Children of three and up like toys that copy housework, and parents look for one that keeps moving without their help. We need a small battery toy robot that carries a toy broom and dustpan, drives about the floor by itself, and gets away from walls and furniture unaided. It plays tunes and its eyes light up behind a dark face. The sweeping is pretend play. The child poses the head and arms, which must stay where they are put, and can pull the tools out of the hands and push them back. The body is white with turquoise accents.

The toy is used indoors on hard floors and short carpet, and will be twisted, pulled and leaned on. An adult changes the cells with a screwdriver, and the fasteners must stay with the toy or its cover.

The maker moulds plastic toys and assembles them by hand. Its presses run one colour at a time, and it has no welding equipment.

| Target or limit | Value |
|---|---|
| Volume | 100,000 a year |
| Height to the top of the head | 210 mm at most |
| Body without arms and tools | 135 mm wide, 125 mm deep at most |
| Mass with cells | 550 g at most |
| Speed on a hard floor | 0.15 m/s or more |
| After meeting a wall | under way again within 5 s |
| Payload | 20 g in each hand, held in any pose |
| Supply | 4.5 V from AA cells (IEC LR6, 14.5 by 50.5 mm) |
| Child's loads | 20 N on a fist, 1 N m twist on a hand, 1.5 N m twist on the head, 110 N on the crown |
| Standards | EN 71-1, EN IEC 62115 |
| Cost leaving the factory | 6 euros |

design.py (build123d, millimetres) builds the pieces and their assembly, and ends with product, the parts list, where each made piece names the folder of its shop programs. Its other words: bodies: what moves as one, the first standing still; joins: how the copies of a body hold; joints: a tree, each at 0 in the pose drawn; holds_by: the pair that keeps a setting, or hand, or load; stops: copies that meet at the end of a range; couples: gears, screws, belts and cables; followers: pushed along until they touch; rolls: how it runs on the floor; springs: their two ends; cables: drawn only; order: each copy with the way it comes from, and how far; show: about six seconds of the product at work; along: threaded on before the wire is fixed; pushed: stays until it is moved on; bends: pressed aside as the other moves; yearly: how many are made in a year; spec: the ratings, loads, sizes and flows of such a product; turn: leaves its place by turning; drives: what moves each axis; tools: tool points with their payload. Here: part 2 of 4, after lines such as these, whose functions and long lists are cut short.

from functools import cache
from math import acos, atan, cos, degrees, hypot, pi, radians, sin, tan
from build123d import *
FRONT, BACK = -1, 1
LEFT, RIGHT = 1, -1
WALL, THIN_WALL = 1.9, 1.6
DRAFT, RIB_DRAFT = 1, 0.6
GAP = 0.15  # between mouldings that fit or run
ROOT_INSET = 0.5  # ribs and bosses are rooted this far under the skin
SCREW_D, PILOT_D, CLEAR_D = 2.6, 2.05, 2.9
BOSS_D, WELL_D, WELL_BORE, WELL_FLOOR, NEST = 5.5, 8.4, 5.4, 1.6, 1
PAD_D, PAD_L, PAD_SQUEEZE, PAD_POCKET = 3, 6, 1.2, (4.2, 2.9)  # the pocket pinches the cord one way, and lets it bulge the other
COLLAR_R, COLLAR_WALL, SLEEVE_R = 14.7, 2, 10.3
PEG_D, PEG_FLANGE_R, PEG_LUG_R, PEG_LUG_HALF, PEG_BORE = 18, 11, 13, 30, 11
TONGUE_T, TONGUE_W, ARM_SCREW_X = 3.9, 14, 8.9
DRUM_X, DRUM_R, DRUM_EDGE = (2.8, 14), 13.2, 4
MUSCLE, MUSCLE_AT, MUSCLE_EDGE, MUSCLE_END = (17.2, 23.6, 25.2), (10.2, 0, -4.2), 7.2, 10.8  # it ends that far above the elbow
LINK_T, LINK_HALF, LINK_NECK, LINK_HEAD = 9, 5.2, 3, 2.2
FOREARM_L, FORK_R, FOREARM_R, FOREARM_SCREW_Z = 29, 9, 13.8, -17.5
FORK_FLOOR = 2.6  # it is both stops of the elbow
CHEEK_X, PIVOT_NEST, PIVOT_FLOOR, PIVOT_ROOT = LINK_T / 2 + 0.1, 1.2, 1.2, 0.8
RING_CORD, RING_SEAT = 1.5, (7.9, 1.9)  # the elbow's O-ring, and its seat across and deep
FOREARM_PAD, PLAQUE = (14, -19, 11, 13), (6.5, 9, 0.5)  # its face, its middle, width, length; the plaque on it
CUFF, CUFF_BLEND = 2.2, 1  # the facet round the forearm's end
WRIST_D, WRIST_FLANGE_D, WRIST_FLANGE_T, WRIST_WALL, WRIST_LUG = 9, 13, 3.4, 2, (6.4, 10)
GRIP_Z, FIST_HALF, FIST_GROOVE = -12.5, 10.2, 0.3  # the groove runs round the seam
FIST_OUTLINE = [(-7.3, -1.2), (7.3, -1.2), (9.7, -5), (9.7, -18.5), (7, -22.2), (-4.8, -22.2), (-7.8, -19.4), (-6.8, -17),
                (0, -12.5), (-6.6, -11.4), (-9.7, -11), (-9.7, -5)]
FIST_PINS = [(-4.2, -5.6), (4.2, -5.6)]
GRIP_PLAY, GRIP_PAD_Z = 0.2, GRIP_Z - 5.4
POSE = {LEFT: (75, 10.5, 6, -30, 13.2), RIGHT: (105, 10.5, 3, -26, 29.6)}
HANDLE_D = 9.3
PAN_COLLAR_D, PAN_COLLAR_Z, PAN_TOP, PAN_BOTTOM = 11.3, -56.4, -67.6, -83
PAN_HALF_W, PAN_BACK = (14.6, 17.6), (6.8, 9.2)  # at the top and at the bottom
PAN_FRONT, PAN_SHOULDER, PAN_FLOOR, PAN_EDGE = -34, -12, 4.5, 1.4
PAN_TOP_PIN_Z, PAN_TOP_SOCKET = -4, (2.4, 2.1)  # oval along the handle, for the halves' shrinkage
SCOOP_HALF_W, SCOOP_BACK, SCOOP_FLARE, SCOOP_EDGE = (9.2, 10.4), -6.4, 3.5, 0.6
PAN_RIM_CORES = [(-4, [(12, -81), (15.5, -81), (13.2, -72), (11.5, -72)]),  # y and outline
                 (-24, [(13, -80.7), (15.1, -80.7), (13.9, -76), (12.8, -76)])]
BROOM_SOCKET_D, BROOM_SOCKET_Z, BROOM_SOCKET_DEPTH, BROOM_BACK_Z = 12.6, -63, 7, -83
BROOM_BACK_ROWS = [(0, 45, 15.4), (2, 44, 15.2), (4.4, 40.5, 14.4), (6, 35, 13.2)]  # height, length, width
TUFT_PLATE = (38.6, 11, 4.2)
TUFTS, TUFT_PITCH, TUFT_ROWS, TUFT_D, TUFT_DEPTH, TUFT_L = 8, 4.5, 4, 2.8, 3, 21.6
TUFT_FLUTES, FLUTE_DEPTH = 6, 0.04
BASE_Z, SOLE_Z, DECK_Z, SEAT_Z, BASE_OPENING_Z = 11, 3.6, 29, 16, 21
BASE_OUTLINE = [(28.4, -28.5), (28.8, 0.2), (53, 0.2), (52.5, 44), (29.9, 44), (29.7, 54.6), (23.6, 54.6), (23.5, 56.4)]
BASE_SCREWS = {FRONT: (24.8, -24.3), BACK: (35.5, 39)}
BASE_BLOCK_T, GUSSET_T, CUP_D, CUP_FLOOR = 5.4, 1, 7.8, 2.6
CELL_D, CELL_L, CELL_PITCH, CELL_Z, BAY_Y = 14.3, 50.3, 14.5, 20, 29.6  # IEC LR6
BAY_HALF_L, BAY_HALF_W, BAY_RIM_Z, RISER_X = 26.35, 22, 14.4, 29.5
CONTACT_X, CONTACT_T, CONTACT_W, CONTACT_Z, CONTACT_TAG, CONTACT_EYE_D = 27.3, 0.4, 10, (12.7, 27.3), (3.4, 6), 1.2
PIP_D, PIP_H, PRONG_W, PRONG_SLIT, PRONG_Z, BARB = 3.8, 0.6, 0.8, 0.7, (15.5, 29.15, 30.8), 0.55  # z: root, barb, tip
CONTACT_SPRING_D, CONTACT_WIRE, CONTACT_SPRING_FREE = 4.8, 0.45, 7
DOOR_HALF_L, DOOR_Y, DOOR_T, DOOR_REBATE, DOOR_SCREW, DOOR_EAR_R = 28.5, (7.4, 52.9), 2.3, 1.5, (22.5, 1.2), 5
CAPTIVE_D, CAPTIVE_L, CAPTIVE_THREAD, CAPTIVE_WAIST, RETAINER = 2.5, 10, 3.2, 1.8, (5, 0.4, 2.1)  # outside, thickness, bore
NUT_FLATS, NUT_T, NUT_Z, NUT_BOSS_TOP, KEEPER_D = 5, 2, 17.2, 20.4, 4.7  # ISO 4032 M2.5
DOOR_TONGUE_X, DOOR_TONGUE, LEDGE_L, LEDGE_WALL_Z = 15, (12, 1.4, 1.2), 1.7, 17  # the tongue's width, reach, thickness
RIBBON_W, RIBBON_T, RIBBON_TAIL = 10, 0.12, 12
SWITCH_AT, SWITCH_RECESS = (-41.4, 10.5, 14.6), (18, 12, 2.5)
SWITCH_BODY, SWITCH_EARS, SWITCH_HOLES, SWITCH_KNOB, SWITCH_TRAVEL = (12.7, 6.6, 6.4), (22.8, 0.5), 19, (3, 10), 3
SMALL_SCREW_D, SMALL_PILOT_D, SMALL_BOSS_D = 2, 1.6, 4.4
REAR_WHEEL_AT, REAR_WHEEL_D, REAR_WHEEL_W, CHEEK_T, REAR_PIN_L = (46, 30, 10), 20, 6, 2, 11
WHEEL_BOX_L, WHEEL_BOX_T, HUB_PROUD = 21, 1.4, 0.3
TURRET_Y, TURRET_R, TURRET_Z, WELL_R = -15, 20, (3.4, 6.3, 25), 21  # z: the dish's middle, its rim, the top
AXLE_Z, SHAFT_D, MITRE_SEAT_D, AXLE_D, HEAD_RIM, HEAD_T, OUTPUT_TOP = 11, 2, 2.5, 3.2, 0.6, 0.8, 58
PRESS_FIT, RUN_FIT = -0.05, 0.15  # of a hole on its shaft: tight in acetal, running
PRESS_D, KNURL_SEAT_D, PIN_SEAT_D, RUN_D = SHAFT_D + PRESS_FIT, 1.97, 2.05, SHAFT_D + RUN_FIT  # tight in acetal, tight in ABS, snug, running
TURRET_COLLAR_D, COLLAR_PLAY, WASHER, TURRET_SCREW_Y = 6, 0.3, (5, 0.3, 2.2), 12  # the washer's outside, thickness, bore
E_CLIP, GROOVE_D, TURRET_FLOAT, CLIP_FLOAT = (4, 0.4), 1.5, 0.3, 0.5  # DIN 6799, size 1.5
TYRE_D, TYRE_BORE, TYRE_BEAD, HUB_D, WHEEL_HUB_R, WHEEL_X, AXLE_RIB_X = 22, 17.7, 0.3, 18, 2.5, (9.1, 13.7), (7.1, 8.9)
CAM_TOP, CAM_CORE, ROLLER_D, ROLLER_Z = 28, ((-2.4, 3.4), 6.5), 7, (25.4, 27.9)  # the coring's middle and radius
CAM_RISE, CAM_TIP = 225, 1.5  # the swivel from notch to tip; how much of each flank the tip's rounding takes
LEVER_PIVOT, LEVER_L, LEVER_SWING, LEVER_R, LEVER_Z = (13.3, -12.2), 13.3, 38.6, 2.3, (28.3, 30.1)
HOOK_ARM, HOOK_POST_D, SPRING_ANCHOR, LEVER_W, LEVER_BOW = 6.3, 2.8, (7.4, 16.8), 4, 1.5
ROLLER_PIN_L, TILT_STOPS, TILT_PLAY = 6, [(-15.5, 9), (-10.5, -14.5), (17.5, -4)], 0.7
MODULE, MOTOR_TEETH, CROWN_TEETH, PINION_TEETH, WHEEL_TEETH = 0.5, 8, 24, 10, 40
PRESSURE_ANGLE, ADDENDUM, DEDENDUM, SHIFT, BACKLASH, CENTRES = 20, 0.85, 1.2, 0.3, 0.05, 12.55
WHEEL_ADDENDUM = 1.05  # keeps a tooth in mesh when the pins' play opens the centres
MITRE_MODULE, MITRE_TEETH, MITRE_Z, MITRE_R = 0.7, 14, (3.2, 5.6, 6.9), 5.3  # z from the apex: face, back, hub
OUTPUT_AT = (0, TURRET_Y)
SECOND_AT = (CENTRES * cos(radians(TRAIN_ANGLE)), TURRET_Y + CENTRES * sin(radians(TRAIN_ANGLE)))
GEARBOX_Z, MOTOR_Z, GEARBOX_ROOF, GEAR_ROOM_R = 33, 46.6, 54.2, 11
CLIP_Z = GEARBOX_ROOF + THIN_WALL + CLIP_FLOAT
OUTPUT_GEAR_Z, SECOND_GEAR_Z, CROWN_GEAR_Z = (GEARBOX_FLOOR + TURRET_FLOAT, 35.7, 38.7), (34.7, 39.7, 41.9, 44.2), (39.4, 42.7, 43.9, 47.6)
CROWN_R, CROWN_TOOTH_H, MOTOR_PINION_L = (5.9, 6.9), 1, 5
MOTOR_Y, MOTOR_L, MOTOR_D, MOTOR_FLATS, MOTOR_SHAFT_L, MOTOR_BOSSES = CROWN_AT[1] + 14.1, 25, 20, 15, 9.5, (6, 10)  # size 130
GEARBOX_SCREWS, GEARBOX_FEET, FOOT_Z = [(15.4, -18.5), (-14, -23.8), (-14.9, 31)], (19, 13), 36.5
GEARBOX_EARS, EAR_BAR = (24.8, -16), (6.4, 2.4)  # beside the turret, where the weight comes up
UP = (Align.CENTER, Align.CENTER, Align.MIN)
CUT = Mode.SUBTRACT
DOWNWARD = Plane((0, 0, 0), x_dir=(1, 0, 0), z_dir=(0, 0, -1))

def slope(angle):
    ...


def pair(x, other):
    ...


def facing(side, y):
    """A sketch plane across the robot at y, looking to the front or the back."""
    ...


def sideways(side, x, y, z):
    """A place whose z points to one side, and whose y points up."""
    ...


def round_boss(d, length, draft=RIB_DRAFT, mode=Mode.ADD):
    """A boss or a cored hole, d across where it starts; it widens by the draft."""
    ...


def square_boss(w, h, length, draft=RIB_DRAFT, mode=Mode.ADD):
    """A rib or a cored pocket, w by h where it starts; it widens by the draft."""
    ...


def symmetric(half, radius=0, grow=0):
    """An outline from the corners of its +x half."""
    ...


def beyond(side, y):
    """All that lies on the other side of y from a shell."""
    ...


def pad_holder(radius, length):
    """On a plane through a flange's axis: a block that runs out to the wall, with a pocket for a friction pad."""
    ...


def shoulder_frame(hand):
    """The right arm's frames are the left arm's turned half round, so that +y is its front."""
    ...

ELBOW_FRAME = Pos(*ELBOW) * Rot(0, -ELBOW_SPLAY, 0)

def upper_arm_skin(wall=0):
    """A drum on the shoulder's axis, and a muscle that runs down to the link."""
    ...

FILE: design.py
def upper_arm_openings(side):
    """For the peg's journal and the link's neck."""
    with BuildPart() as openings:
        with BuildSketch(Plane.YZ):
            Circle(PEG_D / 2 + 0.1)
        extrude(amount=DRUM_X[0] + WALL + 0.3)
        with Locations(ELBOW_FRAME * Pos(0, 0, MUSCLE_END + 1)), Locations(facing(side, -side)):
            square_boss(LINK_T + 0.25, 4, LINK_NECK + 1.1, -RIB_DRAFT)
    return openings.part


def arm_screw_bore(grow=0):
    with BuildPart() as bore:
        with Locations(facing(BACK, TONGUE_T / 2 + WELL_FLOOR - grow)), Locations((-ARM_SCREW_X, 0)):
            round_boss(WELL_BORE + 2 * grow, DRUM_R)
    return bore.part


def upper_arm(side, hand):
    with BuildPart() as fittings:
        # Boss and well, with a rib across each, clamp the peg's tongue between them
        with Locations(facing(side, side * TONGUE_T / 2)), Locations((-side * ARM_SCREW_X, 0)):
            square_boss(1.3, TONGUE_W - 1, DRUM_R)
            if side == FRONT:
                round_boss(BOSS_D, DRUM_R)
                round_boss(PILOT_D, DRUM_R, -0.5, CUT)
            else:
                round_boss(WELL_D - 0.6, DRUM_R, DRAFT)
                Cylinder(CLEAR_D / 2, 2 * WELL_FLOOR, align=UP, mode=CUT)
        # Two ribs back the ledge on which the link's head pulls
        with Locations(ELBOW_FRAME * Pos(0, 0, MUSCLE_END + WALL)), Locations(facing(side, side * (LINK_HALF - 1 + GAP))):
            with Locations(*pair(LINK_T / 4, 0)):
                square_boss(GUSSET_T, 2 * LINK_HEAD, DRUM_R)
        add(upper_arm_skin(ROOT_INSET), mode=Mode.INTERSECT)
    with BuildPart() as half:
        add(upper_arm_skin())
        add(upper_arm_skin(WALL), mode=CUT)
        # The sleeve bears on the collar, whose wall so runs between it and the peg's flange
        with BuildSketch():
            Polygon((0.2, PEG_D / 2), (DRUM_X[0] + 0.5, PEG_D / 2), (DRUM_X[0] + 0.5, SLEEVE_R), (0.25, SLEEVE_R), align=None)
        revolve(axis=Axis.X)
        add(beyond(side, 0), mode=CUT)
        add(fittings.part)
        add(upper_arm_openings(side), mode=CUT)
        if side == BACK:
            add(arm_screw_bore(), mode=CUT)
        if hand == RIGHT:
            mirror(about=Plane.XZ, mode=Mode.REPLACE)
    return half.part


def make_left_upper_arm_front():
    return upper_arm(FRONT, LEFT)


def make_left_upper_arm_back():
    return upper_arm(BACK, LEFT)


def make_right_upper_arm_front():
    return upper_arm(FRONT, RIGHT)


def make_right_upper_arm_back():
    return upper_arm(BACK, RIGHT)


def make_elbow_link():
    """About the elbow. Its square heel, at +y, stops the forearm when it is straight."""
    shoulder, head = MUSCLE_END - 0.05, MUSCLE_END + WALL + 0.15
    with BuildPart() as link:
        with BuildSketch(Plane.YZ) as profile:
            Polygon((-LINK_HALF, -LINK_HALF), (LINK_HALF, -LINK_HALF), (LINK_HALF, shoulder), (LINK_NECK, shoulder), (LINK_NECK, head),
                    (LINK_HALF - 1, head), (LINK_HALF - 1, head + LINK_HEAD), (1 - LINK_HALF, head + LINK_HEAD), (1 - LINK_HALF, head),
                    (-LINK_NECK, head), (-LINK_NECK, shoulder), (-LINK_HALF, shoulder), align=None)
            fillet(profile.vertices().group_by(Axis.Y)[0].sort_by(Axis.X)[0], LINK_HALF - 0.05)
        extrude(amount=LINK_T / 2, taper=RIB_DRAFT, both=True)
        # Pivot hole and coring. A seat on each side takes the O-ring, or the root of the pivot
        for way in (1, -1):
            with Locations(Plane(Vector(), x_dir=(0, way, 0), z_dir=(way, 0, 0))):
                round_boss(BOSS_D + 0.3, LINK_T, mode=CUT)
                with Locations((0, 0, LINK_T / 2 - RING_SEAT[1])):
                    round_boss(RING_SEAT[0], LINK_T, mode=CUT)
                with Locations((0, 0, LINK_T / 2 - 0.3)):
                    round_boss(RING_SEAT[0], 1, 45, CUT)
                with Locations((0, 6.8, 1)):
                    square_boss(6, 2.6, LINK_T, mode=CUT)
                with Locations((0, head - 0.5, 1)):
                    square_boss(3, 2.6, LINK_T, mode=CUT)
    return link.part


@cache
def forearm_skin(wall=0):
    """About the elbow: a ball, then a cone that swells toward the wrist."""
    end, radius = -FOREARM_L + wall * WRIST_WALL / WALL, FOREARM_R - wall
    with BuildPart() as forearm:
        with BuildSketch(Plane.XZ) as profile:
            with BuildLine():
                ball = CenterArc((0, 0), FORK_R - wall, 90, -78)
                flank = TangentArc(ball @ 1, (radius, end + 0.5), tangent=ball % 1)
                Polyline(flank @ 1, (0, end - 0.25), ball @ 0)
            make_face()
            chamfer(profile.vertices().sort_by(Axis.X)[-1], CUFF - 0.6 * wall)
            if not wall:
                fillet(profile.vertices().sort_by(Axis.X)[-2:], CUFF_BLEND)
        revolve(axis=Axis.Z)
    return forearm.part


def forearm_openings(way):
    """The fork for the link, and the wrist's hole."""
    with BuildPart() as openings:
        with Locations(Plane((-way, 0, 20 - LINK_HALF - 0.04), x_dir=(0, way, 0), z_dir=(way, 0, 0))):
            square_boss(40, 40, CHEEK_X + 1, -RIB_DRAFT)
        with Locations((0, 0, -FOREARM_L)):
            Cylinder(WRIST_D / 2 + GAP, 6)
    return openings.part


def forearm_bores(grow=0):
    """The screws go in from the inner side."""
    with BuildPart() as bores:
        for z, seat in FOREARM_SCREWS:
            with Locations(Plane((seat + grow, 0, z), z_dir=(-1, 0, 0))):
                round_boss(WELL_BORE + 2 * grow, FOREARM_R)
    return bores.part


WRIST_FLANGE_Z = WRIST_WALL + 0.3
WRIST_PAD_Z = WRIST_FLANGE_Z + WRIST_FLANGE_T / 2 - FOREARM_L
FOREARM_SCREWS = [(0, -CHEEK_X - PIVOT_NEST - PIVOT_FLOOR), (FOREARM_SCREW_Z, -2 - WELL_FLOOR)]  # z, and x under the head


def forearm_half(way):
    """way is 1 for the outer half, -1 for the inner one."""
    outward = Plane(Vector(), x_dir=(0, way, 0), z_dir=(way, 0, 0))
    with BuildPart() as room:
        add(forearm_skin(WALL))
        with Locations(outward), Locations((0, 20 - LINK_HALF - FORK_FLOOR, -1)):
            square_boss(40, 40, 20, mode=CUT)
    with BuildPart() as fittings, Locations(outward):
        if way == 1:
            with Locations((0, FOREARM_SCREW_Z, -2)):
                round_boss(BOSS_D, 20)
                round_boss(PILOT_D, 20, -0.5, CUT)
        else:
            with Locations((0, FOREARM_SCREW_Z, 2 - NEST)):
                round_boss(WELL_D, 20)
                Cylinder(CLEAR_D / 2, 5, align=UP, mode=CUT)
                Cone(BOSS_D / 2 + 0.35, BOSS_D / 2 + 0.1, NEST, align=UP, mode=CUT)
            # Ribs on the end wall stop the wrist's lug, and a pad brakes its flange with 25 mN m
            with Locations(*pair(WRIST_LUG[1] - 1.9, WRIST_FLANGE_Z + 1 - FOREARM_L)), Locations((0, 0, WRIST_LUG[0] / 2)):
                square_boss(2.2, WRIST_FLANGE_T + 1, 12)
            with Locations((0, WRIST_PAD_Z)):
                pad_holder(WRIST_FLANGE_D / 2, 12)
    with BuildPart() as half:
        add(forearm_skin())
        if way == 1:
            face, middle, width, length = FOREARM_PAD
            with BuildSketch(outward.offset(face)):
                with Locations((0, middle)):
                    RectangleRounded(width, length, 2)
            extrude(amount=-5, taper=-10)
            with BuildSketch(outward.offset(face)):
                with Locations((0, middle)):
                    RectangleRounded(*PLAQUE[:2], 1.2)
            extrude(amount=PLAQUE[2], taper=10)
        add(room.part, mode=CUT)
        split(bisect_by=outward)
        add(fittings.part & forearm_skin(ROOT_INSET))
        add(forearm_openings(way), mode=CUT)
        if way == 1:
            # The elbow's pivot seats in the other cheek, so that both cheeks carry it and its screw leaves the link free
            tip = -CHEEK_X - PIVOT_NEST
            with BuildSketch():
                Polygon((tip, 0), (tip, BOSS_D / 2 - 0.3), (tip + 0.3, BOSS_D / 2), (CHEEK_X - PIVOT_ROOT, BOSS_D / 2 + 0.09),
                        (CHEEK_X, BOSS_D / 2 + PIVOT_ROOT), (CHEEK_X, 0), align=None)
            revolve(axis=Axis.X)
            with Locations(outward.offset(tip)):
                round_boss(PILOT_D, CHEEK_X - tip + 1.4, -0.5, CUT)
        else:
            with Locations(outward.offset(CHEEK_X)):
                Cone(BOSS_D / 2 + 0.07, BOSS_D / 2 + 0.03, PIVOT_NEST, align=UP, mode=CUT)
            with Locations(outward):
                Cylinder(CLEAR_D / 2, FORK_R, align=UP, mode=CUT)
            add(forearm_bores(), mode=CUT)
    return half.part


def make_forearm_outer():
    return forearm_half(1)


def make_forearm_inner():
    return forearm_half(-1)


def grip_room(side, grow=0):
    """The handle's bore, narrowest at its ends, and the pocket that traps the rubber pad."""
    with BuildPart() as room, Locations(facing(side, 0)):
        with Locations((0, GRIP_Z)):
            round_boss(HANDLE_D + GRIP_PLAY + 2 * FIST_HALF * slope(RIB_DRAFT) + 2 * grow, FIST_HALF, -RIB_DRAFT)
        with Locations((0, GRIP_PAD_Z)):
            round_boss(PAD_D + 0.08 + 2 * grow, PAD_L / 2 + 0.7 + grow, -RIB_DRAFT)
    return room.part


def fist_half(side):
    """About the wrist: x outward, y along the handle. The fingers wrap round the front, the thumb lies on the inner side."""
    with BuildPart() as peg:
        with BuildSketch(Plane.XZ):
            Polygon((0, -2.5), (WRIST_FLANGE_D / 2, -2.5), (WRIST_FLANGE_D / 2, -0.2), (WRIST_D / 2, -0.1), (WRIST_D / 2, WRIST_FLANGE_Z - 0.04),
                    (WRIST_FLANGE_D / 2, WRIST_FLANGE_Z + 0.06), (WRIST_FLANGE_D / 2, WRIST_FLANGE_Z + WRIST_FLANGE_T),
                    (0, WRIST_FLANGE_Z + WRIST_FLANGE_T + 0.35), align=None)
        revolve(axis=Axis.Z)
        with Locations((WRIST_D / 2, 0, WRIST_FLANGE_Z + 0.3)):
            Box(WRIST_LUG[1] - WRIST_D / 2, WRIST_LUG[0], WRIST_FLANGE_T - 0.4, align=(Align.MIN, Align.CENTER, Align.MIN))
    with BuildPart() as hollow:
        # Coring, open to the seam
        with BuildSketch(facing(FRONT, 0)):
            Polygon((-6.4, -2.7), (-8.2, -5.6), (-8.2, -8.2), (0, GRIP_Z), (-5.7, -19.2), (-4.2, -20.7), (6.2, -20.7), (8.3, -18), (8.3, -5.6), (6.4, -2.7), align=None)
        extrude(amount=FIST_HALF - THIN_WALL, taper=RIB_DRAFT)
        with Locations(facing(FRONT, 0)):
            with Locations((0, GRIP_Z)):
                round_boss(HANDLE_D + 3.1, FIST_HALF, mode=CUT)
            with Locations((0, GRIP_PAD_Z)):
                round_boss(PAD_D + 3, FIST_HALF, mode=CUT)
            with Locations(*FIST_PINS):
                round_boss(4.4, FIST_HALF, mode=CUT)
    with BuildPart() as fist:
        for y, inset in ((0, FIST_GROOVE), (FIST_GROOVE, 0), (FIST_HALF - 0.4, FIST_HALF * slope(DRAFT)), (FIST_HALF, FIST_HALF * slope(DRAFT) + 0.4)):
            with BuildSketch(facing(FRONT, -y)) as outline:
                Polygon(*FIST_OUTLINE[::-1], align=None)
                if inset:
                    offset(amount=-inset, kind=Kind.INTERSECTION)
                fillet([v for v in outline.vertices() if hypot(v.X, v.Y - GRIP_Z) > HANDLE_D / 2], 1.1 - inset)
        loft(ruled=True)
        add(peg.part)
        add(beyond(FRONT, 0), mode=CUT)
        add(hollow.part, mode=CUT)
        with Locations((0, 0, 1.4)):
            Cylinder(2.2, 5.2, mode=CUT)
        add(grip_room(FRONT), mode=CUT)
        with Locations(facing(FRONT, 0)), Locations(*FIST_PINS):
            if side == FRONT:
                Cone(0.9, 1, 3, align=(Align.CENTER, Align.CENTER, Align.MAX))
            else:
                Cone(1.05, 0.95, 6, align=UP, mode=CUT)
        if side == BACK:
            mirror(about=Plane.XZ, mode=Mode.REPLACE)
    return fist.part


def make_fist_pin_half():
    return fist_half(FRONT)


def make_fist_socket_half():
    return fist_half(BACK)


# ---------------------------------------------------------------- Tools

def stick(radius, bottom):
    """A handle with a round top."""
    with BuildSketch(Plane.XZ) as profile:
        with BuildLine():
            top = CenterArc((0, 0), radius, 90, -90)
            Polyline(top @ 1, (radius, bottom), (0, bottom), top @ 0)
        make_face()
    revolve(profile.sketch, Axis.Z)


BROOM_HANDLE_END = BROOM_SOCKET_Z - BROOM_SOCKET_DEPTH


def broom_core():
    """The handle is hollow."""
    with BuildPart() as core:
        with Locations(Plane((0, 0, 1), z_dir=(0, 0, -1))):
            round_boss(5.8, 90, 0.51)
    return core.part


def make_broom_handle():
    with BuildPart() as handle:
        stick(HANDLE_D / 2, BROOM_HANDLE_END)
        chamfer(handle.edges().filter_by(GeomType.CIRCLE).sort_by(Axis.Z)[0], 0.3)
        add(broom_core(), mode=CUT)
    return handle.part


def make_broom_back():
    with BuildPart() as back:
        for height, length, width in BROOM_BACK_ROWS:
            with BuildSketch(Plane.XY.offset(BROOM_BACK_Z + height)):
                RectangleRounded(length, width, 0.4 * width)
        loft()
        with Locations(Plane((0, 0, BROOM_SOCKET_Z), z_dir=(0, 0, -1))):
            round_boss(BROOM_SOCKET_D - 0.3, BROOM_SOCKET_Z - BROOM_BACK_Z - 4)
            fillet(back.edges(Select.LAST).filter_by(GeomType.CIRCLE), 0.8)
            # Seat for the handle, and coring below it
            Cone(HANDLE_D / 2 + 0.1, HANDLE_D / 2 + 0.03, BROOM_SOCKET_DEPTH, align=UP, mode=CUT)
            round_boss(HANDLE_D - 1.6, BROOM_SOCKET_Z - BROOM_BACK_Z - TUFT_PLATE[2] - 2, -RIB_DRAFT, CUT)
        with BuildSketch(Plane.XY.offset(BROOM_BACK_Z)):
            RectangleRounded(TUFT_PLATE[0] + 0.2, TUFT_PLATE[1] + 0.2, 4.1)
        extrude(amount=TUFT_PLATE[2], taper=DRAFT, mode=CUT)
    return back.part


def tuft_places():
    return GridLocations(TUFT_PITCH, TUFT_ROWS, TUFTS, 2)


def make_tuft_plate():
    with BuildPart() as plate:
        with BuildSketch(Plane.XY.offset(BROOM_BACK_Z)):
            RectangleRounded(*TUFT_PLATE[:2], 4)
        extrude(amount=TUFT_PLATE[2], taper=DRAFT)
        with Locations((0, 0, BROOM_BACK_Z)), tuft_places():
            Cylinder(TUFT_D / 2, TUFT_DEPTH, align=UP, mode=CUT)
    return plate.part


def make_tuft():
    """Bought: nylon filaments folded round a wire anchor, drawn as a fluted sheaf that frays at its end."""
    def sheaf(z, half_x, half_y):
        turns = [(1 - FLUTE_DEPTH * (k % 2), pi * k / TUFT_FLUTES) for k in range(2 * TUFT_FLUTES)]
        flutes = [(size * half_x * cos(angle), size * half_y * sin(angle), z) for size, angle in turns]
        return Wire([Edge.make_spline([Vector(spot) for spot in flutes], periodic=True)])

    with BuildPart() as tuft:
        Cylinder(TUFT_D / 2 + 0.035, TUFT_DEPTH, align=UP)
        add(Solid.make_loft([sheaf(0.2, TUFT_D / 2 - 0.05, TUFT_D / 2 - 0.05), sheaf(1.2 - TUFT_L, TUFT_PITCH / 2 - 0.04, TUFT_ROWS / 2 - 0.04)]))
        with Locations((0, 0, 1.4 - TUFT_L)), HexLocations(0.55, 3, 2), Locations(Rot(180, 0, 0)):
            Cone(0.45, 0.25, 1.4, align=UP)
    return tuft.part


def pan_section(half_widths, top, bottom):
    return symmetric([(half_widths[1], bottom), (half_widths[0], top)])


@cache
def dustpan_skin():
    """The scoop opens toward -y."""
    with BuildPart() as flanks:
        with BuildSketch(facing(FRONT, 0)):
            add(pan_section(PAN_HALF_W, PAN_TOP + 0.5, PAN_BOTTOM))
        extrude(amount=40, taper=RIB_DRAFT, both=True)
    with BuildPart() as pan:
        with BuildSketch(Plane.YZ):
            with BuildLine():
                drop = slope(DRAFT)
                top = Polyline((PAN_BACK[1], PAN_BOTTOM - 1), (PAN_BACK[0], PAN_TOP - PAN_BACK[0] * drop), (0, PAN_TOP), (PAN_SHOULDER, PAN_TOP + PAN_SHOULDER * drop))
                nose = Bezier(top @ 1, (PAN_SHOULDER - 12, PAN_TOP + (PAN_SHOULDER - 12) * drop), (PAN_FRONT + 4, PAN_TOP - 6), (PAN_FRONT, PAN_BOTTOM - 1))
                Line(nose @ 1, top @ 0)
            make_face()
        extrude(amount=20, both=True)
        add(flanks.part, mode=Mode.INTERSECT)
        creases = [e for e in pan.edges() if abs(e.center().Y) < 0.1 or abs(e.center().X) < 1 and PAN_FRONT + 4 < e.center().Y < 0]
        fillet(pan.edges() - creases, PAN_EDGE)
        stick(HANDLE_D / 2, PAN_TOP - 1)
        with BuildSketch(Plane.XZ):
            Polygon((0, PAN_TOP - 1), (PAN_COLLAR_D / 2, PAN_TOP - 1), (PAN_COLLAR_D / 2, PAN_COLLAR_Z - 0.4), (HANDLE_D / 2 - 0.2, PAN_COLLAR_Z + 0.1),
                    (0, PAN_COLLAR_Z + 0.1), align=None)
        revolve(axis=Axis.Z)
    return pan.part


def pan_depth(side):
    return (PAN_BACK[0] + 0.4 if side == BACK else -SCOOP_BACK) - THIN_WALL


def dustpan_room(side):
    """The handle, the box under it and the scoop's rims are hollow."""
    with BuildPart() as room:
        stick(HANDLE_D / 2 - THIN_WALL, PAN_TOP - 4)
        with BuildSketch(facing(side, 0)):
            add(pan_section([half - WALL for half in PAN_HALF_W], PAN_TOP - WALL, PAN_BOTTOM + WALL))
        extrude(amount=pan_depth(side), taper=DRAFT)
        if side == FRONT:
            for y, corners in PAN_RIM_CORES:
                with BuildSketch(facing(FRONT, y)):
                    Polygon(*corners, align=None)
            add(mirror(loft(ruled=True), about=Plane.YZ, mode=Mode.PRIVATE))
    return room.part


def dustpan_half(side):
    with BuildPart() as half:
        add(dustpan_skin())
        add(dustpan_room(side), mode=CUT)
        add(beyond(side, 0), mode=CUT)
        if side == FRONT:
            with BuildSketch(facing(FRONT, SCOOP_BACK)) as scoop:
                add(pan_section(SCOOP_HALF_W, PAN_TOP + 2, PAN_BOTTOM + PAN_FLOOR))
                fillet(scoop.vertices().group_by(Axis.Y)[0], 1)
            hollow = extrude(amount=32, taper=-SCOOP_FLARE, mode=CUT)
            skin = dustpan_skin().shell()
            fillet([edge for edge in half.edges(Select.LAST) if max(skin.distance_to(edge @ 0.5), hollow.shell().distance_to(edge @ 0.5)) < 0.01], SCOOP_EDGE)
        # Pins and sockets
        pins = [(0, PAN_TOP_PIN_Z, 3.4), (0, PAN_COLLAR_Z + 8, 3.4), *((x, z, pan_depth(side) + 0.5) for x, z in pair(9, (PAN_TOP + PAN_BOTTOM) / 2))]
        for x, z, length in pins:
            with Locations(facing(side, 0)), Locations((x, z)):
                round_boss(4, length)
                if side == FRONT:
                    Cone(0.9, 1, 2.4, align=(Align.CENTER, Align.CENTER, Align.MAX))
                elif z != PAN_TOP_PIN_Z:
                    Cone(1.05, 0.97, 2.8, align=UP, mode=CUT)
        if side == BACK:
            with BuildSketch(facing(BACK, 0)), Locations((0, PAN_TOP_PIN_Z)):
                SlotOverall(*PAN_TOP_SOCKET, rotation=90)
            extrude(amount=2.8, taper=DRAFT, mode=CUT)
    return half.part


def make_dustpan_front():
    return dustpan_half(FRONT)


def make_dustpan_back():
    return dustpan_half(BACK)


def arm_frames(hand):
    swing, bend, twist, turn, rise = POSE[hand]
    shoulder = shoulder_frame(hand)
    upper = shoulder * Rot(-hand * swing, 0, 0)
    elbow = upper * ELBOW_FRAME
    forearm = elbow * Rot(-hand * bend, 0, 0)
    fist = forearm * Pos(0, 0, -FOREARM_L) * Rot(0, 0, hand * twist)
    tool = fist * Pos(0, 0, GRIP_Z) * Rot(0, 0, 90 - 90 * hand) * Rot(90, 0, 0) * Rot(0, 0, hand * turn) * Pos(0, 0, rise)
    return {"shoulder": shoulder, "upper": upper, "elbow": elbow, "forearm": forearm, "fist": fist, "tool": tool}


# ---------------------------------------------------------------- Base

CELL_Y = [BAY_Y + k * CELL_PITCH for k in (-1, 0, 1)]
# Side, middle and number of cells of each contact: plus, two bridges, minus
CONTACTS = [(RIGHT, CELL_Y[0], 1), (LEFT, BAY_Y - CELL_PITCH / 2, 2), (RIGHT, BAY_Y + CELL_PITCH / 2, 2), (LEFT, CELL_Y[2], 1)]
BAY_ROOF, BASE_TOP, DOOR_TOP = DECK_Z - THIN_WALL, BASE_Z + THIN_WALL, BASE_Z + DOOR_REBATE


def contact_width(cells):
    return CONTACT_W + (cells - 1) * CELL_PITCH


def door_plan(grow=0):
    with BuildSketch() as plan:
        with Locations((0, sum(DOOR_Y) / 2)):
            RectangleRounded(2 * (DOOR_HALF_L + grow), DOOR_Y[1] - DOOR_Y[0] + 2 * grow, 1 + grow)
        with Locations(*pair(DOOR_SCREW[0], DOOR_SCREW[1] + 5)):
            SlotCenterToCenter(10, 2 * (DOOR_EAR_R + grow), rotation=90)
    return plan.sketch


def tongue_windows():
    """They open the ledges for the door's tongues to the upper mould half."""
    with BuildPart() as windows:
        with Locations(*((x, y, DOOR_TOP - 0.1) for x, y in pair(DOOR_TONGUE_X, DOOR_Y[1] + GAP + LEDGE_L / 2))):
            square_boss(DOOR_TONGUE[0] + 0.6, LEDGE_L + 0.04, DECK_Z)
    return windows.part


def roof_slots():
    """For the contacts' prongs and tags; the upper mould half forms them."""
    slot = PRONG_W + BARB + 0.15
    with BuildPart() as slots:
        for side, y, cells in CONTACTS:
            with Locations((side * (CONTACT_X - 0.1), y, DECK_Z - 0.7)):
                with GridLocations(0, contact_width(cells) - slot - 0.06, 1, 2):
                    Box(1.05, slot, 2.6)
                if cells == 1:
                    Box(1.05, CONTACT_TAG[0] + 0.4, 2.6)
    return slots.part

def base_cups(d, top, mode):
    for side, foot in ((FRONT, BASE_Z), (BACK, SOLE_Z)):
        with Locations(DOWNWARD.offset(-top)), Locations(*pair(BASE_SCREWS[side][0], -BASE_SCREWS[side][1])):
            round_boss(d, top - foot + (mode == CUT), mode=mode)


def switch_recess(grow, mode=Mode.ADD):
    """A finger's hollow under the right pod, in which the switch's knob lies."""
    length, width, depth = SWITCH_RECESS
    with Locations((*SWITCH_AT[:2], SOLE_Z)):
        square_boss(length + 2 * grow, width + 2 * grow, depth + grow, -DRAFT, mode)


def hexagon(flats, z, height, draft, mode=Mode.ADD):
    """A boss or a pocket for each of the door's nuts."""
    with BuildSketch(Plane.XY.offset(z)) as outline, Locations(*pair(*DOOR_SCREW)):
        RegularPolygon(flats / 2, 6, major_radius=False)
    extrude(outline.sketch, height, taper=draft, mode=mode)


def make_base():
    wheel_x, wheel_y, wheel_z = REAR_WHEEL_AT
    wing_y = BASE_OUTLINE[2][1], BASE_OUTLINE[3][1]
    with BuildPart() as bounds:
        with BuildSketch(Plane.XY.offset(SOLE_Z)):
            add(symmetric(BASE_OUTLINE))
        extrude(amount=FOOT_Z, taper=RIB_DRAFT)
        with Locations((0, TURRET_Y, SOLE_Z)):
            round_boss(2 * (WELL_R + THIN_WALL + 0.3), FOOT_Z, -RIB_DRAFT)
    with BuildPart() as base:
        with Locations((0, 0, BASE_Z)):
            Box(2 * RISER_X + THIN_WALL, 120, THIN_WALL, align=UP)
        # Wings close the pods from below; each carries a rear wheel between cheeks, which cross walls tie to the bay
        with BuildSketch(facing(BACK, wing_y[0])):
            Polygon((RISER_X + 0.1, SOLE_Z), (60, SOLE_Z), (60, SOLE_Z + THIN_WALL), (RISER_X + THIN_WALL + 0.1, SOLE_Z + THIN_WALL),
                    (RISER_X + THIN_WALL, BASE_TOP), (RISER_X, BASE_TOP), align=None)
            mirror(about=Plane.YZ)
        extrude(amount=wing_y[1] - wing_y[0])
        for way in (1, -1):
            with Locations(*((x, y, SOLE_Z) for x, y in pair(wheel_x + way * (REAR_WHEEL_W + CHEEK_T + 0.5) / 2, wheel_y))):
                square_boss(CHEEK_T, WHEEL_BOX_L + 2 * WHEEL_BOX_T + 0.2, wheel_z + 3.5 - SOLE_Z, -RIB_DRAFT)
            inner, outer = RISER_X + THIN_WALL / 2, wheel_x + (REAR_WHEEL_W + CHEEK_T) / 2
            with Locations(*((x, y, SOLE_Z) for x, y in pair((inner + outer) / 2, wheel_y + way * (WHEEL_BOX_L + WHEEL_BOX_T) / 2))):
                square_boss(outer - inner, WHEEL_BOX_T, BASE_TOP - SOLE_Z, -RIB_DRAFT)
        switch_recess(THIN_WALL)
        with Locations(DOWNWARD.offset(-SWITCH_AT[2])), Locations((SWITCH_AT[0], -SWITCH_AT[1])), GridLocations(SWITCH_HOLES, 0, 2, 1):
            round_boss(SMALL_BOSS_D, SWITCH_AT[2] - SOLE_Z - 0.5)
        with Locations((0, TURRET_Y, BASE_Z)):
            round_boss(2 * (WELL_R + THIN_WALL) + 0.3, GEARBOX_Z - BASE_Z, -DRAFT)
        with Locations((0, BAY_Y, BASE_Z)):
            square_boss(2 * (CONTACT_X + CONTACT_T + THIN_WALL), 2 * (BAY_HALF_W + THIN_WALL), DECK_Z - BASE_Z, -RIB_DRAFT)
            with Locations((0, 0.6)):
                square_boss(2 * RISER_X + THIN_WALL, 2 * BAY_HALF_W + 5.4, BAY_RIM_Z - BASE_Z, -RIB_DRAFT)
        with Locations((0, 0, BASE_Z)):
            with Locations(*pair(*DOOR_SCREW)):
                round_boss(2 * DOOR_EAR_R + 3, BAY_RIM_Z - BASE_Z, -RIB_DRAFT)
            with Locations(*pair(*GEARBOX_EARS)):
                round_boss(BOSS_D + 0.4, GEARBOX_Z - BASE_Z, -RIB_DRAFT)
                round_boss(CLEAR_D, (GEARBOX_Z - BASE_Z) / 2, -RIB_DRAFT, CUT)
            # A wall behind each of the door's ledges, with cheeks that tie it to the bay
            with Locations(*pair(DOOR_TONGUE_X, DOOR_Y[1] + GAP + LEDGE_L / 2)):
                square_boss(DOOR_TONGUE[0] + 0.6 + 2 * THIN_WALL, LEDGE_L + 2 * THIN_WALL, LEDGE_WALL_Z - BASE_Z, -RIB_DRAFT)
        hexagon(NUT_FLATS + 2.7, BASE_Z, NUT_BOSS_TOP - BASE_Z, RIB_DRAFT)
        with Locations(DOWNWARD.offset(-GEARBOX_Z)), Locations(*pair(GEARBOX_EARS[0], -GEARBOX_EARS[1])):
            round_boss(PILOT_D, FOOT_Z - DECK_Z, -0.5, CUT)
        base_cups(CUP_D, SEAT_Z, Mode.ADD)
        with Locations(*((x, y, SOLE_Z) for x, y in pair(RISER_X + 2, BASE_SCREWS[BACK][1]))):
            square_boss(3, 3, BASE_TOP - SOLE_Z - 0.5, -RIB_DRAFT)
        with Locations(DOWNWARD.offset(-FOOT_Z)), Locations(*pair(GEARBOX_FEET[0], -GEARBOX_FEET[1])):
            round_boss(BOSS_D, FOOT_Z - DECK_Z + 0.5)
            round_boss(PILOT_D, FOOT_Z - DECK_Z, -0.5, CUT)
        add(bounds.part, mode=Mode.INTERSECT)
        with Locations((0, TURRET_Y, BASE_Z - 1)):
            round_boss(2 * WELL_R + 0.3, GEARBOX_Z, -RIB_DRAFT, CUT)
        # The bay takes three IEC LR6 cells; the contacts slide into T-slots in its end walls, and their prongs latch over its roof
        with Locations((0, BAY_Y, BASE_Z)):
            square_boss(2 * BAY_HALF_L, 2 * BAY_HALF_W, BAY_ROOF - BASE_Z, -RIB_DRAFT, CUT)
        with Locations((0, BAY_Y, BAY_ROOF - 2.8)), GridLocations(BAY_HALF_L + RIBBON_W / 2 - 3, CELL_PITCH, 2, 2):
            square_boss(BAY_HALF_L - RIBBON_W / 2 - 5, 1.2, 3, DRAFT)
        for side, y, cells in CONTACTS:
            with Locations((side * (CONTACT_X + CONTACT_T / 2), y, BASE_Z)):
                square_boss(CONTACT_T + 0.4, contact_width(cells) + 0.3, BAY_ROOF - BASE_Z, -RIB_DRAFT, CUT)
                with Locations((-side, 0)):
                    square_boss(2.4, contact_width(cells) - 1.6, BAY_ROOF - BASE_Z, -RIB_DRAFT, CUT)
        add(roof_slots(), mode=CUT)
        # The door's rebate, the ledges for its tongues, and the pockets of its M2.5 nuts
        with BuildSketch(Plane.XY.offset(BASE_Z)):
            add(door_plan(GAP))
        extrude(amount=DOOR_REBATE, mode=CUT)
        with Locations(*((x, y, BASE_Z) for x, y in pair(DOOR_TONGUE_X, DOOR_Y[1] + GAP))):
            Box(DOOR_TONGUE[0] + 0.6, 3, DOOR_REBATE + DOOR_TONGUE[2] + 0.4, align=(Align.CENTER, Align.MAX, Align.MIN), mode=CUT)
        add(tongue_windows(), mode=CUT)
        hexagon(NUT_FLATS + 0.1, NUT_Z, NUT_BOSS_TOP - NUT_Z, -2, CUT)
        with Locations((0, 0, NUT_Z)), Locations(*pair(*DOOR_SCREW)):
            with Locations(DOWNWARD):
                round_boss(CAPTIVE_D + 0.3, NUT_Z - BASE_Z, mode=CUT)
            with Locations((0, 0, DOOR_TOP - NUT_Z)):
                Cylinder(RETAINER[0] / 2 + GAP, RETAINER[1] + GAP, align=UP, mode=CUT)
        with Locations(*((x, y, SEAT_Z) for place in BASE_SCREWS.values() for x, y in pair(*place))):
            Cylinder(CLEAR_D / 2, 3 * CUP_FLOOR, mode=CUT)
        base_cups(WELL_BORE, SEAT_Z - CUP_FLOOR, CUT)
        switch_recess(0, CUT)
        with Locations(DOWNWARD.offset(-SWITCH_AT[2])), Locations((SWITCH_AT[0], -SWITCH_AT[1])):
            square_boss(SWITCH_KNOB[0] + SWITCH_TRAVEL + 1, SWITCH_KNOB[0] + 0.8, SWITCH_KNOB[1], mode=CUT)
            with GridLocations(SWITCH_HOLES, 0, 2, 1):
                round_boss(SMALL_PILOT_D, 6, -0.5, CUT)
        with Locations(*((x, y, SOLE_Z) for x, y in pair(wheel_x, wheel_y))):
            Box(REAR_WHEEL_W + 0.5, REAR_WHEEL_D - 1, 2 * THIN_WALL + 0.1, mode=CUT)
        with Locations(*((x, y, wheel_z) for x, y in pair(wheel_x, wheel_y))):
            Cylinder(KNURL_SEAT_D / 2, REAR_PIN_L + 2, rotation=(0, 90, 0), mode=CUT)
    return base.part


def make_battery_door():
    """Its waisted screws stay in its ears, behind retaining washers."""
    width, reach, thickness = DOOR_TONGUE
    with BuildPart() as door:
        with BuildSketch(Plane.XY.offset(DOOR_TOP)):
            add(door_plan())
            with Locations(*pair(*DOOR_SCREW)):
                Circle(CAPTIVE_D / 2 + 0.1, mode=CUT)
        extrude(amount=-DOOR_T)
        with Locations(*((x, y, DOOR_TOP) for x, y in pair(DOOR_TONGUE_X, DOOR_Y[1] + reach))):
            Box(width, reach + 2.6, thickness, align=(Align.CENTER, Align.MAX, Align.MIN))
        chamfer(door.edges().filter_by(Axis.X).group_by(Axis.Y)[-1].group_by(Axis.Z)[-1], 0.5)
    return door.part


def contact_outline(cells):
    """Half of a contact, from its foot up, round a barbed prong. A single contact ends in a solder tag."""
    edge, (foot, top), (root, barb, tip) = contact_width(cells) / 2 - 0.2, CONTACT_Z, PRONG_Z
    prong, plate = edge - PRONG_W, edge - PRONG_W - PRONG_SLIT
    corners = [(edge, foot), (edge, barb), (edge + BARB, barb), (edge - 0.1, tip), (prong, tip), (prong, root), (plate, root), (plate, top)]
    return corners + ([(CONTACT_TAG[0] / 2, top), (CONTACT_TAG[0] / 2, top + CONTACT_TAG[1])] if cells == 1 else [])


CONTACT_EYE = (0, CONTACT_Z[1] + CONTACT_TAG[1] - 1.7)


def beyond_pips(cells, z):
    """All that lies behind one face of a contact. A pip toward each cell meets its plus pole, or seats a spring."""
    bend = (PIP_D ** 2 / 4 + PIP_H ** 2) / (4 * PIP_H)
    turn = 2 * degrees(atan(2 * PIP_H / PIP_D))
    with BuildPart() as pip:
        with BuildSketch(Plane.XZ):
            with BuildLine():
                crown = CenterArc((0, CONTACT_T / 2 - PIP_H + bend), bend + CONTACT_T / 2 - z, -90, turn)
                skirt = TangentArc(crown @ 1, (PIP_D / 2, z), tangent=crown % 1)
                Polyline(skirt @ 1, (0, z), crown @ 0)
            make_face()
        revolve(axis=Axis.Z)
    with BuildPart() as room:
        with Locations((0, CELL_Z, z)):
            Box(50, 50, 10, align=UP)
        with Locations((0, CELL_Z)), GridLocations(CELL_PITCH, 0, cells, 1):
            add(pip.part)
    return room.part


def contact(cells):
    with BuildPart() as plate:
        with BuildSketch():
            add(symmetric(contact_outline(cells)))
            if cells == 1:
                with Locations(CONTACT_EYE):
                    Circle(CONTACT_EYE_D / 2, mode=CUT)
        extrude(amount=1, both=True)
        add(beyond_pips(cells, 0), mode=Mode.INTERSECT)
        add(beyond_pips(cells, CONTACT_T), mode=CUT)
    return plate.part


def make_end_contact():
    return contact(1)


def make_bridge_contact():
    return contact(2)


CONTACT_SPRING_L = 2 * CONTACT_X - PIP_H - CELL_L


def make_contact_spring():
    """The coil's room, at its fitted length."""
    with BuildPart() as spring:
        Cylinder(CONTACT_SPRING_D / 2, CONTACT_SPRING_L, align=UP)
        Cylinder(CONTACT_SPRING_D / 2 - CONTACT_WIRE, CONTACT_SPRING_L, align=UP, mode=CUT)
    return spring.part


def wheel_hub_r(bore):
    return max(WHEEL_HUB_R, bore / 2 + 1.4)


def wheel(d, width, bore, edge, bead=0, lead_in=0.3):
    """A rim, a web and a hub, about z = 0. Only the hub rubs sideways; a bead round the rim keeps a tyre on."""
    radius, half, rim, hub = d / 2, width / 2, width / 2 - HUB_PROUD, wheel_hub_r(bore)
    upper = [(bore / 2, half - 0.3), (bore / 2 + lead_in, half), (hub, half), (hub + 0.1, THIN_WALL / 2),
             (radius - THIN_WALL - 0.1, THIN_WALL / 2), (radius - THIN_WALL, rim), (radius - edge, rim), (radius, rim - edge)]
    if bead:
        upper += [(radius, 2 * bead), (radius + bead, bead / 2)]
    with BuildPart() as disc:
        with BuildSketch(Plane.XZ):
            Polygon(*((r, -z) for r, z in upper), *reversed(upper), align=None)
        revolve(axis=Axis.Z)
    return disc.part


def make_rear_wheel():
    return wheel(REAR_WHEEL_D, REAR_WHEEL_W, RUN_D, 0.7)


# ---------------------------------------------------------------- Drive

def make_fixed_wheel():
    return wheel(HUB_D, WHEEL_X[1] - WHEEL_X[0], KNURL_SEAT_D, 0.3, TYRE_BEAD, lead_in=0.08)


def make_free_wheel():
    return wheel(HUB_D, WHEEL_X[1] - WHEEL_X[0], AXLE_D + RUN_FIT, 0.3, TYRE_BEAD)


def make_tyre():
    """As moulded, with a groove for the wheel's bead. Stretched on the wheel it is 22.2 across, and runs 1.3 under the turret's roof."""
    with BuildPart() as tyre:
        with BuildSketch(Plane.XZ) as section:
            with Locations((TYRE_BORE / 2, 0)):
                Rectangle((TYRE_D - TYRE_BORE) / 2, WHEEL_X[1] - WHEEL_X[0] - 2 * HUB_PROUD, align=(Align.MIN, Align.CENTER))
            fillet(section.vertices().group_by(Axis.X)[-1], 1)
            with Locations((TYRE_BORE / 2, 0)):
                Polygon((0, -2 * TYRE_BEAD), (TYRE_BEAD, -TYRE_BEAD / 2), (TYRE_BEAD, TYRE_BEAD / 2), (0, 2 * TYRE_BEAD), align=None, mode=CUT)
        revolve(axis=Axis.Z)
    return tyre.part


AXLE_HEAD_X, OUTPUT_HEAD_Z = -WHEEL_X[1] - GAP, AXLE_Z + MITRE_Z[0]
# Diameter and end of each step, from the head. No gear passes over another's knurl. Mitre gears and wheel are pressed up to a shoulder,
# and the output gear to a stop on the press.
AXLE_STEPS = [(AXLE_D, MITRE_Z[0] - AXLE_HEAD_X), (MITRE_SEAT_D, WHEEL_X[0] - AXLE_HEAD_X), (SHAFT_D, WHEEL_X[1] - AXLE_HEAD_X)]
OUTPUT_STEPS = [(MITRE_SEAT_D, MITRE_Z[2] - MITRE_Z[0] - 0.2), (SHAFT_D, OUTPUT_TOP - OUTPUT_HEAD_Z)]
WHEEL_PIN_STEPS = [(SHAFT_D, REAR_PIN_L)]
GROOVE_Z = (CLIP_Z - 0.05 - OUTPUT_HEAD_Z, CLIP_Z + E_CLIP[1] - OUTPUT_HEAD_Z)


def headed_pin_profile(steps):
    """r and z, from the head under z = 0 to the tip; each step ends in a lead-in."""
    head_r, start = steps[0][0] / 2 + HEAD_RIM, 0
    profile = [(0, -HEAD_T), (head_r, -HEAD_T), (head_r, 0)]
    for d, end in steps:
        lead_in = 0.2 if end == steps[-1][1] else 0.06
        profile += [(d / 2, start), (d / 2, end - 0.3), (d / 2 - lead_in, end)]
        start = end
    return [*profile, (0, start)]


def headed_pin(steps):
    """Knurled where gears and wheel are pressed on."""
    with BuildPart() as pin:
        with BuildSketch(Plane.XZ):
            Polygon(*headed_pin_profile(steps), align=None)
        revolve(axis=Axis.Z)
    return pin.part


def make_axle():
    return headed_pin(AXLE_STEPS)


def make_wheel_pin():
    return headed_pin(WHEEL_PIN_STEPS)


def make_output_shaft():
    """Its head and an E-clip keep the turret on the gearbox. The clip lies over the roof, where the shaft bears no bending."""
    with BuildPart() as shaft:
        add(headed_pin(OUTPUT_STEPS))
        with BuildSketch(Plane.XY.offset(GROOVE_Z[0])):
            Circle(SHAFT_D)
            Circle(GROOVE_D / 2, mode=CUT)
        extrude(amount=GROOVE_Z[1] - GROOVE_Z[0], mode=CUT)
    return shaft.part


def tooth_half_angle(radius, count, shift, module=MODULE):
    """Of an involute tooth, in radians."""
    def involute(angle):
        return tan(angle) - angle

    pressure = radians(PRESSURE_ANGLE)
    base = module * count / 2 * cos(pressure)
    return (pi / 2 + 2 * shift * tan(pressure) - BACKLASH / module) / count + involute(pressure) - involute(acos(min(1, base / radius)))


def tooth(count, shift, module=MODULE):
    """One tooth along +x, from under its root."""
    pitch = module * count / 2
    tip, root = pitch + module * ((WHEEL_ADDENDUM if count == WHEEL_TEETH else ADDENDUM) + shift), pitch - module * (DEDENDUM - shift)
    start = max(root, pitch * cos(radians(PRESSURE_ANGLE)))
    flank = [(r * cos(a), r * sin(a)) for r in (start, (start + tip) / 2, tip) for a in [tooth_half_angle(r, count, shift, module)]]
    foot = (root - module / 2, flank[0][1])
    with BuildSketch() as outline:
        with BuildLine():
            for way in (1, -1):
                ThreePointArc(*((x, way * y) for x, y in flank))
            Polyline(flank[0], foot, (foot[0], -foot[1]), (flank[0][0], -flank[0][1]))
            Line(flank[2], (flank[2][0], -flank[2][1]))
        make_face()
    return outline.sketch


def spur(count, shift, first, last):
    with BuildSketch(Plane.XY.offset(first)) as outline:
        Circle(MODULE * (count / 2 - DEDENDUM + shift))
        with PolarLocations(0, count):
            add(tooth(count, shift))
    extrude(outline.sketch, last - first)


def gear_bore(d, first, last):
    """With a lead-in at its lower end."""
    with Locations((0, 0, first)):
        Cylinder(d / 2, last - first, align=UP, mode=CUT)
        Cone(d / 2 + 0.15, d / 2, 0.3, align=UP, mode=CUT)


def dished(top, depth):
    """Cores a gear wheel between hub and rim."""
    with BuildSketch(Plane.XY.offset(top)) as ring:
        Circle(MODULE * WHEEL_TEETH / 2 - 2.2)
        Circle(WHEEL_HUB_R, mode=CUT)
    extrude(ring.sketch, -depth, mode=CUT)


def make_motor_pinion():
    with BuildPart() as gear:
        spur(MOTOR_TEETH, SHIFT, 0, MOTOR_PINION_L)
        gear_bore(PRESS_D, 0, MOTOR_PINION_L)
    return gear.part


def make_crown_gear():
    """Face teeth for the motor's pinion on top, a pinion below."""
    foot, disc, root, top = CROWN_GEAR_Z
    base = MODULE * MOTOR_TEETH / 2 * cos(radians(PRESSURE_ANGLE))
    with BuildPart() as face_tooth:
        for radius in CROWN_R:
            # At each radius the tooth is the rack that rolls on the pinion there
            rolling = radius * MOTOR_TEETH / CROWN_TEETH
            half = rolling * (pi / MOTOR_TEETH - tooth_half_angle(rolling, MOTOR_TEETH, SHIFT)) - BACKLASH / 2
            lean, pitch_z = tan(acos(base / rolling)), MOTOR_Z - rolling
            with BuildSketch(Plane.YZ.offset(radius)):
                add(symmetric([(half - (z - pitch_z) * lean, z) for z in (root, root + CROWN_TOOTH_H)]))
        loft(ruled=True)
    with BuildPart() as gear:
        spur(PINION_TEETH, SHIFT, foot, disc)
        with Locations((0, 0, disc)):
            Cylinder(CROWN_R[1] + 0.2, root - disc, align=UP)
            round_boss(2 * WHEEL_HUB_R, top - disc, -DRAFT)
        with PolarLocations(0, CROWN_TEETH):
            add(face_tooth.part)
        gear_bore(RUN_D, foot, top)
    return gear.part


def make_second_gear():
    foot, under, over, top = SECOND_GEAR_Z
    with BuildPart() as gear:
        spur(PINION_TEETH, SHIFT, foot, under)
        spur(WHEEL_TEETH, -SHIFT, under, over)
        dished(over, 0.9)
        with Locations((0, 0, over)):
            Cylinder(WHEEL_HUB_R, top - over, align=UP)
        gear_bore(RUN_D, foot, top)
    return gear.part


def make_output_gear():
    foot, under, over = OUTPUT_GEAR_Z
    with BuildPart() as gear:
        spur(WHEEL_TEETH, -SHIFT, under, over)
        dished(over, 1.5)
        with Locations((0, 0, foot)):
            Cylinder(WHEEL_HUB_R, under - foot, align=UP)
        gear_bore(PRESS_D, foot, over)
    return gear.part


def make_mitre_gear():
    """The apex of its cones is the origin."""
    face, back, hub = MITRE_Z
    pitch, virtual = MITRE_MODULE * MITRE_TEETH / 2, MITRE_TEETH / cos(radians(45))
    drop = MITRE_MODULE * DEDENDUM * cos(radians(45))
    root_slope = (pitch - drop) / (pitch + drop)
    with BuildPart() as cone_tooth:
        for size in (0.5, 1.3):
            with BuildSketch(Plane((0, 0, 2 * pitch * size), x_dir=(1, 0, -1), z_dir=(1, 0, 1))):
                add(tooth(virtual, 0, MITRE_MODULE).transform_geometry(Matrix([[size, 0, 0, 0], [0, size, 0, 0], [0, 0, size, 0]])))
        loft(ruled=True)
    with BuildPart() as gear:
        with Locations((0, 0, face - 1)):
            Cone((face - 1) * root_slope, (back + 1) * root_slope, back - face + 2, align=UP)
        with PolarLocations(0, MITRE_TEETH):
            add(cone_tooth.part)
        with Locations((0, 0, face)):
            Cylinder(MITRE_R, back - face, align=UP, mode=Mode.INTERSECT)
        with Locations((0, 0, back)):
            Cylinder(WHEEL_HUB_R, hub - back, align=UP)
        gear_bore(MITRE_SEAT_D + PRESS_FIT, face, hub)
    return gear.part


COVER_FLOOR = AXLE_Z - NEST - WELL_FLOOR


def turret_body(wall=0):
    """Turret and cover as one, about the swivel: a drum with a dished underside."""
    radius, (centre, rim, top) = TURRET_R - wall, TURRET_Z
    with BuildPart() as body:
        with BuildSketch(Plane.XZ) as profile:
            with BuildLine():
                dish = TangentArc((0, centre + wall), (radius - 0.1, rim + wall), tangent=(1, 0))
                Polyline(dish @ 1, (radius, AXLE_Z), (radius - 0.2, top - wall), (0, top - wall), dish @ 0)
            make_face()
            fillet([v for v in profile.vertices() if v.X > 1 and abs(v.Y - AXLE_Z) > 1], 2 - wall)
        revolve(axis=Axis.Z)
    return body.part


def turret_half(way):
    """Either half's wall, and its two ribs with the axle's seats; way is 1 for the upper half."""
    split_plane = Plane((0, 0, AXLE_Z), x_dir=(1, 0, 0), z_dir=(0, 0, way))
    with BuildPart() as half:
        with Locations(split_plane), Locations(*pair(sum(AXLE_RIB_X) / 2, 0)):
            square_boss(AXLE_RIB_X[1] - AXLE_RIB_X[0], 2 * TURRET_R, 15)
        add(turret_body(ROOT_INSET), mode=Mode.INTERSECT)
        add(turret_body() - turret_body(THIN_WALL))
        split(bisect_by=split_plane)
        for side, d in ((RIGHT, AXLE_D), (LEFT, MITRE_SEAT_D)):
            with Locations(sideways(side, 0, 0, AXLE_Z)):
                Cylinder((d + RUN_FIT) / 2, WHEEL_X[1], align=UP, mode=CUT)
    return half.part


def lever_frame(lift=0):
    """About the swivel: the lever, which lies along -x of this frame, with its roller in the cam's notch (0) or on its tip (1)."""
    return Pos(*LEVER_PIVOT) * Rot(0, 0, (lift - 0.5) * LEVER_SWING)


def cam_flank(way):
    """Where the roller touches the cam on its rise (1) or its fall (-1). The rise runs on past straight astern, so that the robot also
    backs off a wall on its right, though trials must still find the tip's place. The lift is even, and the torque grows with the spring from 7.3 to 11.7 mN m, ahead of the drag."""
    turns, span = [k / 24 for k in range(25)], CAM_RISE if way == 1 else CAM_RISE - 360
    path = Edge.make_spline([(Rot(0, 0, span * u) * lever_frame(u) * Pos(-LEVER_L, 0)).position for u in turns])
    return [path @ t + (path % t).rotate(Axis.Z, 90 * way) * ROLLER_D / 2 for t in ((1 - CAM_TIP / path.length) * u for u in turns)]


def heart_cam():
    """The roller sits on both flanks of the notch."""
    flanks = [cam_flank(way) for way in (1, -1)]
    with BuildSketch() as heart:
        with BuildLine():
            for points in flanks:
                Spline(*points)
            RadiusArc(flanks[1][0], flanks[0][0], 0.4 * ROLLER_D)
            TangentArc(flanks[0][-1], flanks[1][-1], tangent=flanks[0][-1] - flanks[0][-2])
        make_face()
    return heart.sketch


THRUST_Z = GEARBOX_Z - WASHER[1]


def make_turret():
    """It swivels on the output shaft, and carries the weight on a small greased washer, so that its drag is only 3 to 6 mN m."""
    top, thrust = TURRET_Z[2], AXLE_Z + MITRE_Z[2] + 0.1
    with BuildPart() as turret:
        add(turret_half(1))
        with BuildSketch(Plane.XY.offset(top)):
            add(heart_cam())
        extrude(amount=CAM_TOP - top)
        with BuildSketch(Plane.XY.offset(top)):
            with Locations(CAM_CORE[0]):
                Circle(CAM_CORE[1])
            Circle(TURRET_COLLAR_D / 2 + 0.2, mode=CUT)
        extrude(amount=CAM_TOP - top, mode=CUT)
        with Locations((0, 0, top)):
            round_boss(TURRET_COLLAR_D + 0.15, THRUST_Z - top, -DRAFT)
        chamfer(turret.edges().sort_by(Axis.Z)[-1], 0.5)
        with Locations((0, 0, thrust)):
            round_boss(BOSS_D, top - thrust - 1, DRAFT)
        gear_bore(RUN_D, thrust, GEARBOX_Z)
        with Locations((0, 0, AXLE_Z - NEST)), GridLocations(0, 2 * TURRET_SCREW_Y, 1, 2):
            round_boss(BOSS_D, top - AXLE_Z)
            round_boss(PILOT_D, top - AXLE_Z + NEST - THIN_WALL, -0.5, CUT)
    return turret.part


def make_turret_cover():
    with BuildPart() as cups:
        with Locations((0, 0, AXLE_Z)), GridLocations(0, 2 * TURRET_SCREW_Y, 1, 2), Locations(DOWNWARD):
            round_boss(WELL_D, 10)
        add(turret_body(ROOT_INSET), mode=Mode.INTERSECT)
    with BuildPart() as cover:
        add(turret_half(-1))
        add(cups.part)
        with Locations((0, 0, AXLE_Z)), GridLocations(0, 2 * TURRET_SCREW_Y, 1, 2), Locations(DOWNWARD):
            Cone(BOSS_D / 2 + 0.35, BOSS_D / 2 + 0.1, NEST, align=UP, mode=CUT)
            Cylinder(CLEAR_D / 2, 10, align=UP, mode=CUT)
            with Locations((0, 0, NEST + WELL_FLOOR)):
                round_boss(WELL_BORE, 10, mode=CUT)
        with Locations(*pair(sum(WHEEL_X) / 2 + 0.1, 0)):
            square_boss(WHEEL_X[1] - WHEEL_X[0] + 0.4, TYRE_D - 0.4, AXLE_Z, mode=CUT)
    return cover.part


ROLLER_PIN_Z, LEVER_PIN_TOP = ROLLER_Z[0] + 0.2, ROLLER_Z[0] + 0.6 + REAR_PIN_L
LEVER_HOOK, LEVER_HOOK_Z = (lever_frame() * Pos(-HOOK_ARM, 0)).position, LEVER_Z[1] + 0.4
LEVER_SPAN = Vector(SPRING_ANCHOR) - LEVER_HOOK
LEVER_SPRING_L = LEVER_SPAN.length + HOOK_POST_D


def make_cam_lever():
    """Along -x from its pivot, bowed to clear the spring's coils. The gearbox's floor and the turret's top shut it in, with its roller and the spring's hook."""
    foot, top = TURRET_Z[2] + 0.5, GEARBOX_Z - 0.2
    with BuildPart() as lever:
        with BuildSketch(Plane.XY.offset(LEVER_Z[0])):
            with BuildLine(mode=Mode.PRIVATE):
                bow = ThreePointArc((0, 0), (-HOOK_ARM, -LEVER_BOW), (-LEVER_L, 0))
            SlotArc(bow, LEVER_W)
        extrude(amount=LEVER_Z[1] - LEVER_Z[0])
        with Locations((0, 0, LEVER_Z[0])):
            with Locations((0, 0), (-LEVER_L, 0)):
                round_boss(2 * LEVER_R, top - LEVER_Z[0], -RIB_DRAFT)
            with Locations((-HOOK_ARM, 0)):
                round_boss(HOOK_POST_D, top - LEVER_Z[0], -RIB_DRAFT)
            with Locations(DOWNWARD):
                round_boss(2 * LEVER_R, LEVER_Z[0] - foot, -RIB_DRAFT)
        gear_bore(RUN_D, foot, top)
        with Locations((0, 0, top)), Locations(DOWNWARD):
            Cone(RUN_D / 2 + 0.15, RUN_D / 2, 0.3, align=UP, mode=CUT)
        with Locations((-LEVER_L, 0)):
            gear_bore(PRESS_D, LEVER_Z[0], ROLLER_PIN_Z + ROLLER_PIN_L)
    return lever.part


def make_cam_roller():
    with BuildPart() as roller:
        with Locations((0, 0, ROLLER_Z[0])):
            Cylinder(ROLLER_D / 2, ROLLER_Z[1] - ROLLER_Z[0], align=UP)
        chamfer(roller.edges().sort_by(Axis.Z)[0], 0.4)
        gear_bore(RUN_D, *ROLLER_Z)
    return roller.part


MOTOR_END = MOTOR_Y + MOTOR_L


def gear_case(z, height, grow, draft, mode=Mode.ADD):
    """The room for the gears and the motor, grown by a wall."""
    with Locations((0, 0, z)):
        with Locations(OUTPUT_AT, SECOND_AT):
            round_boss(2 * (GEAR_ROOM_R + grow), height, draft, mode)
        with Locations((0, (TURRET_Y + MOTOR_END) / 2)):
            square_boss(MOTOR_D + 0.2 + 2 * grow, MOTOR_END - TURRET_Y + 2 * grow, height, draft, mode)
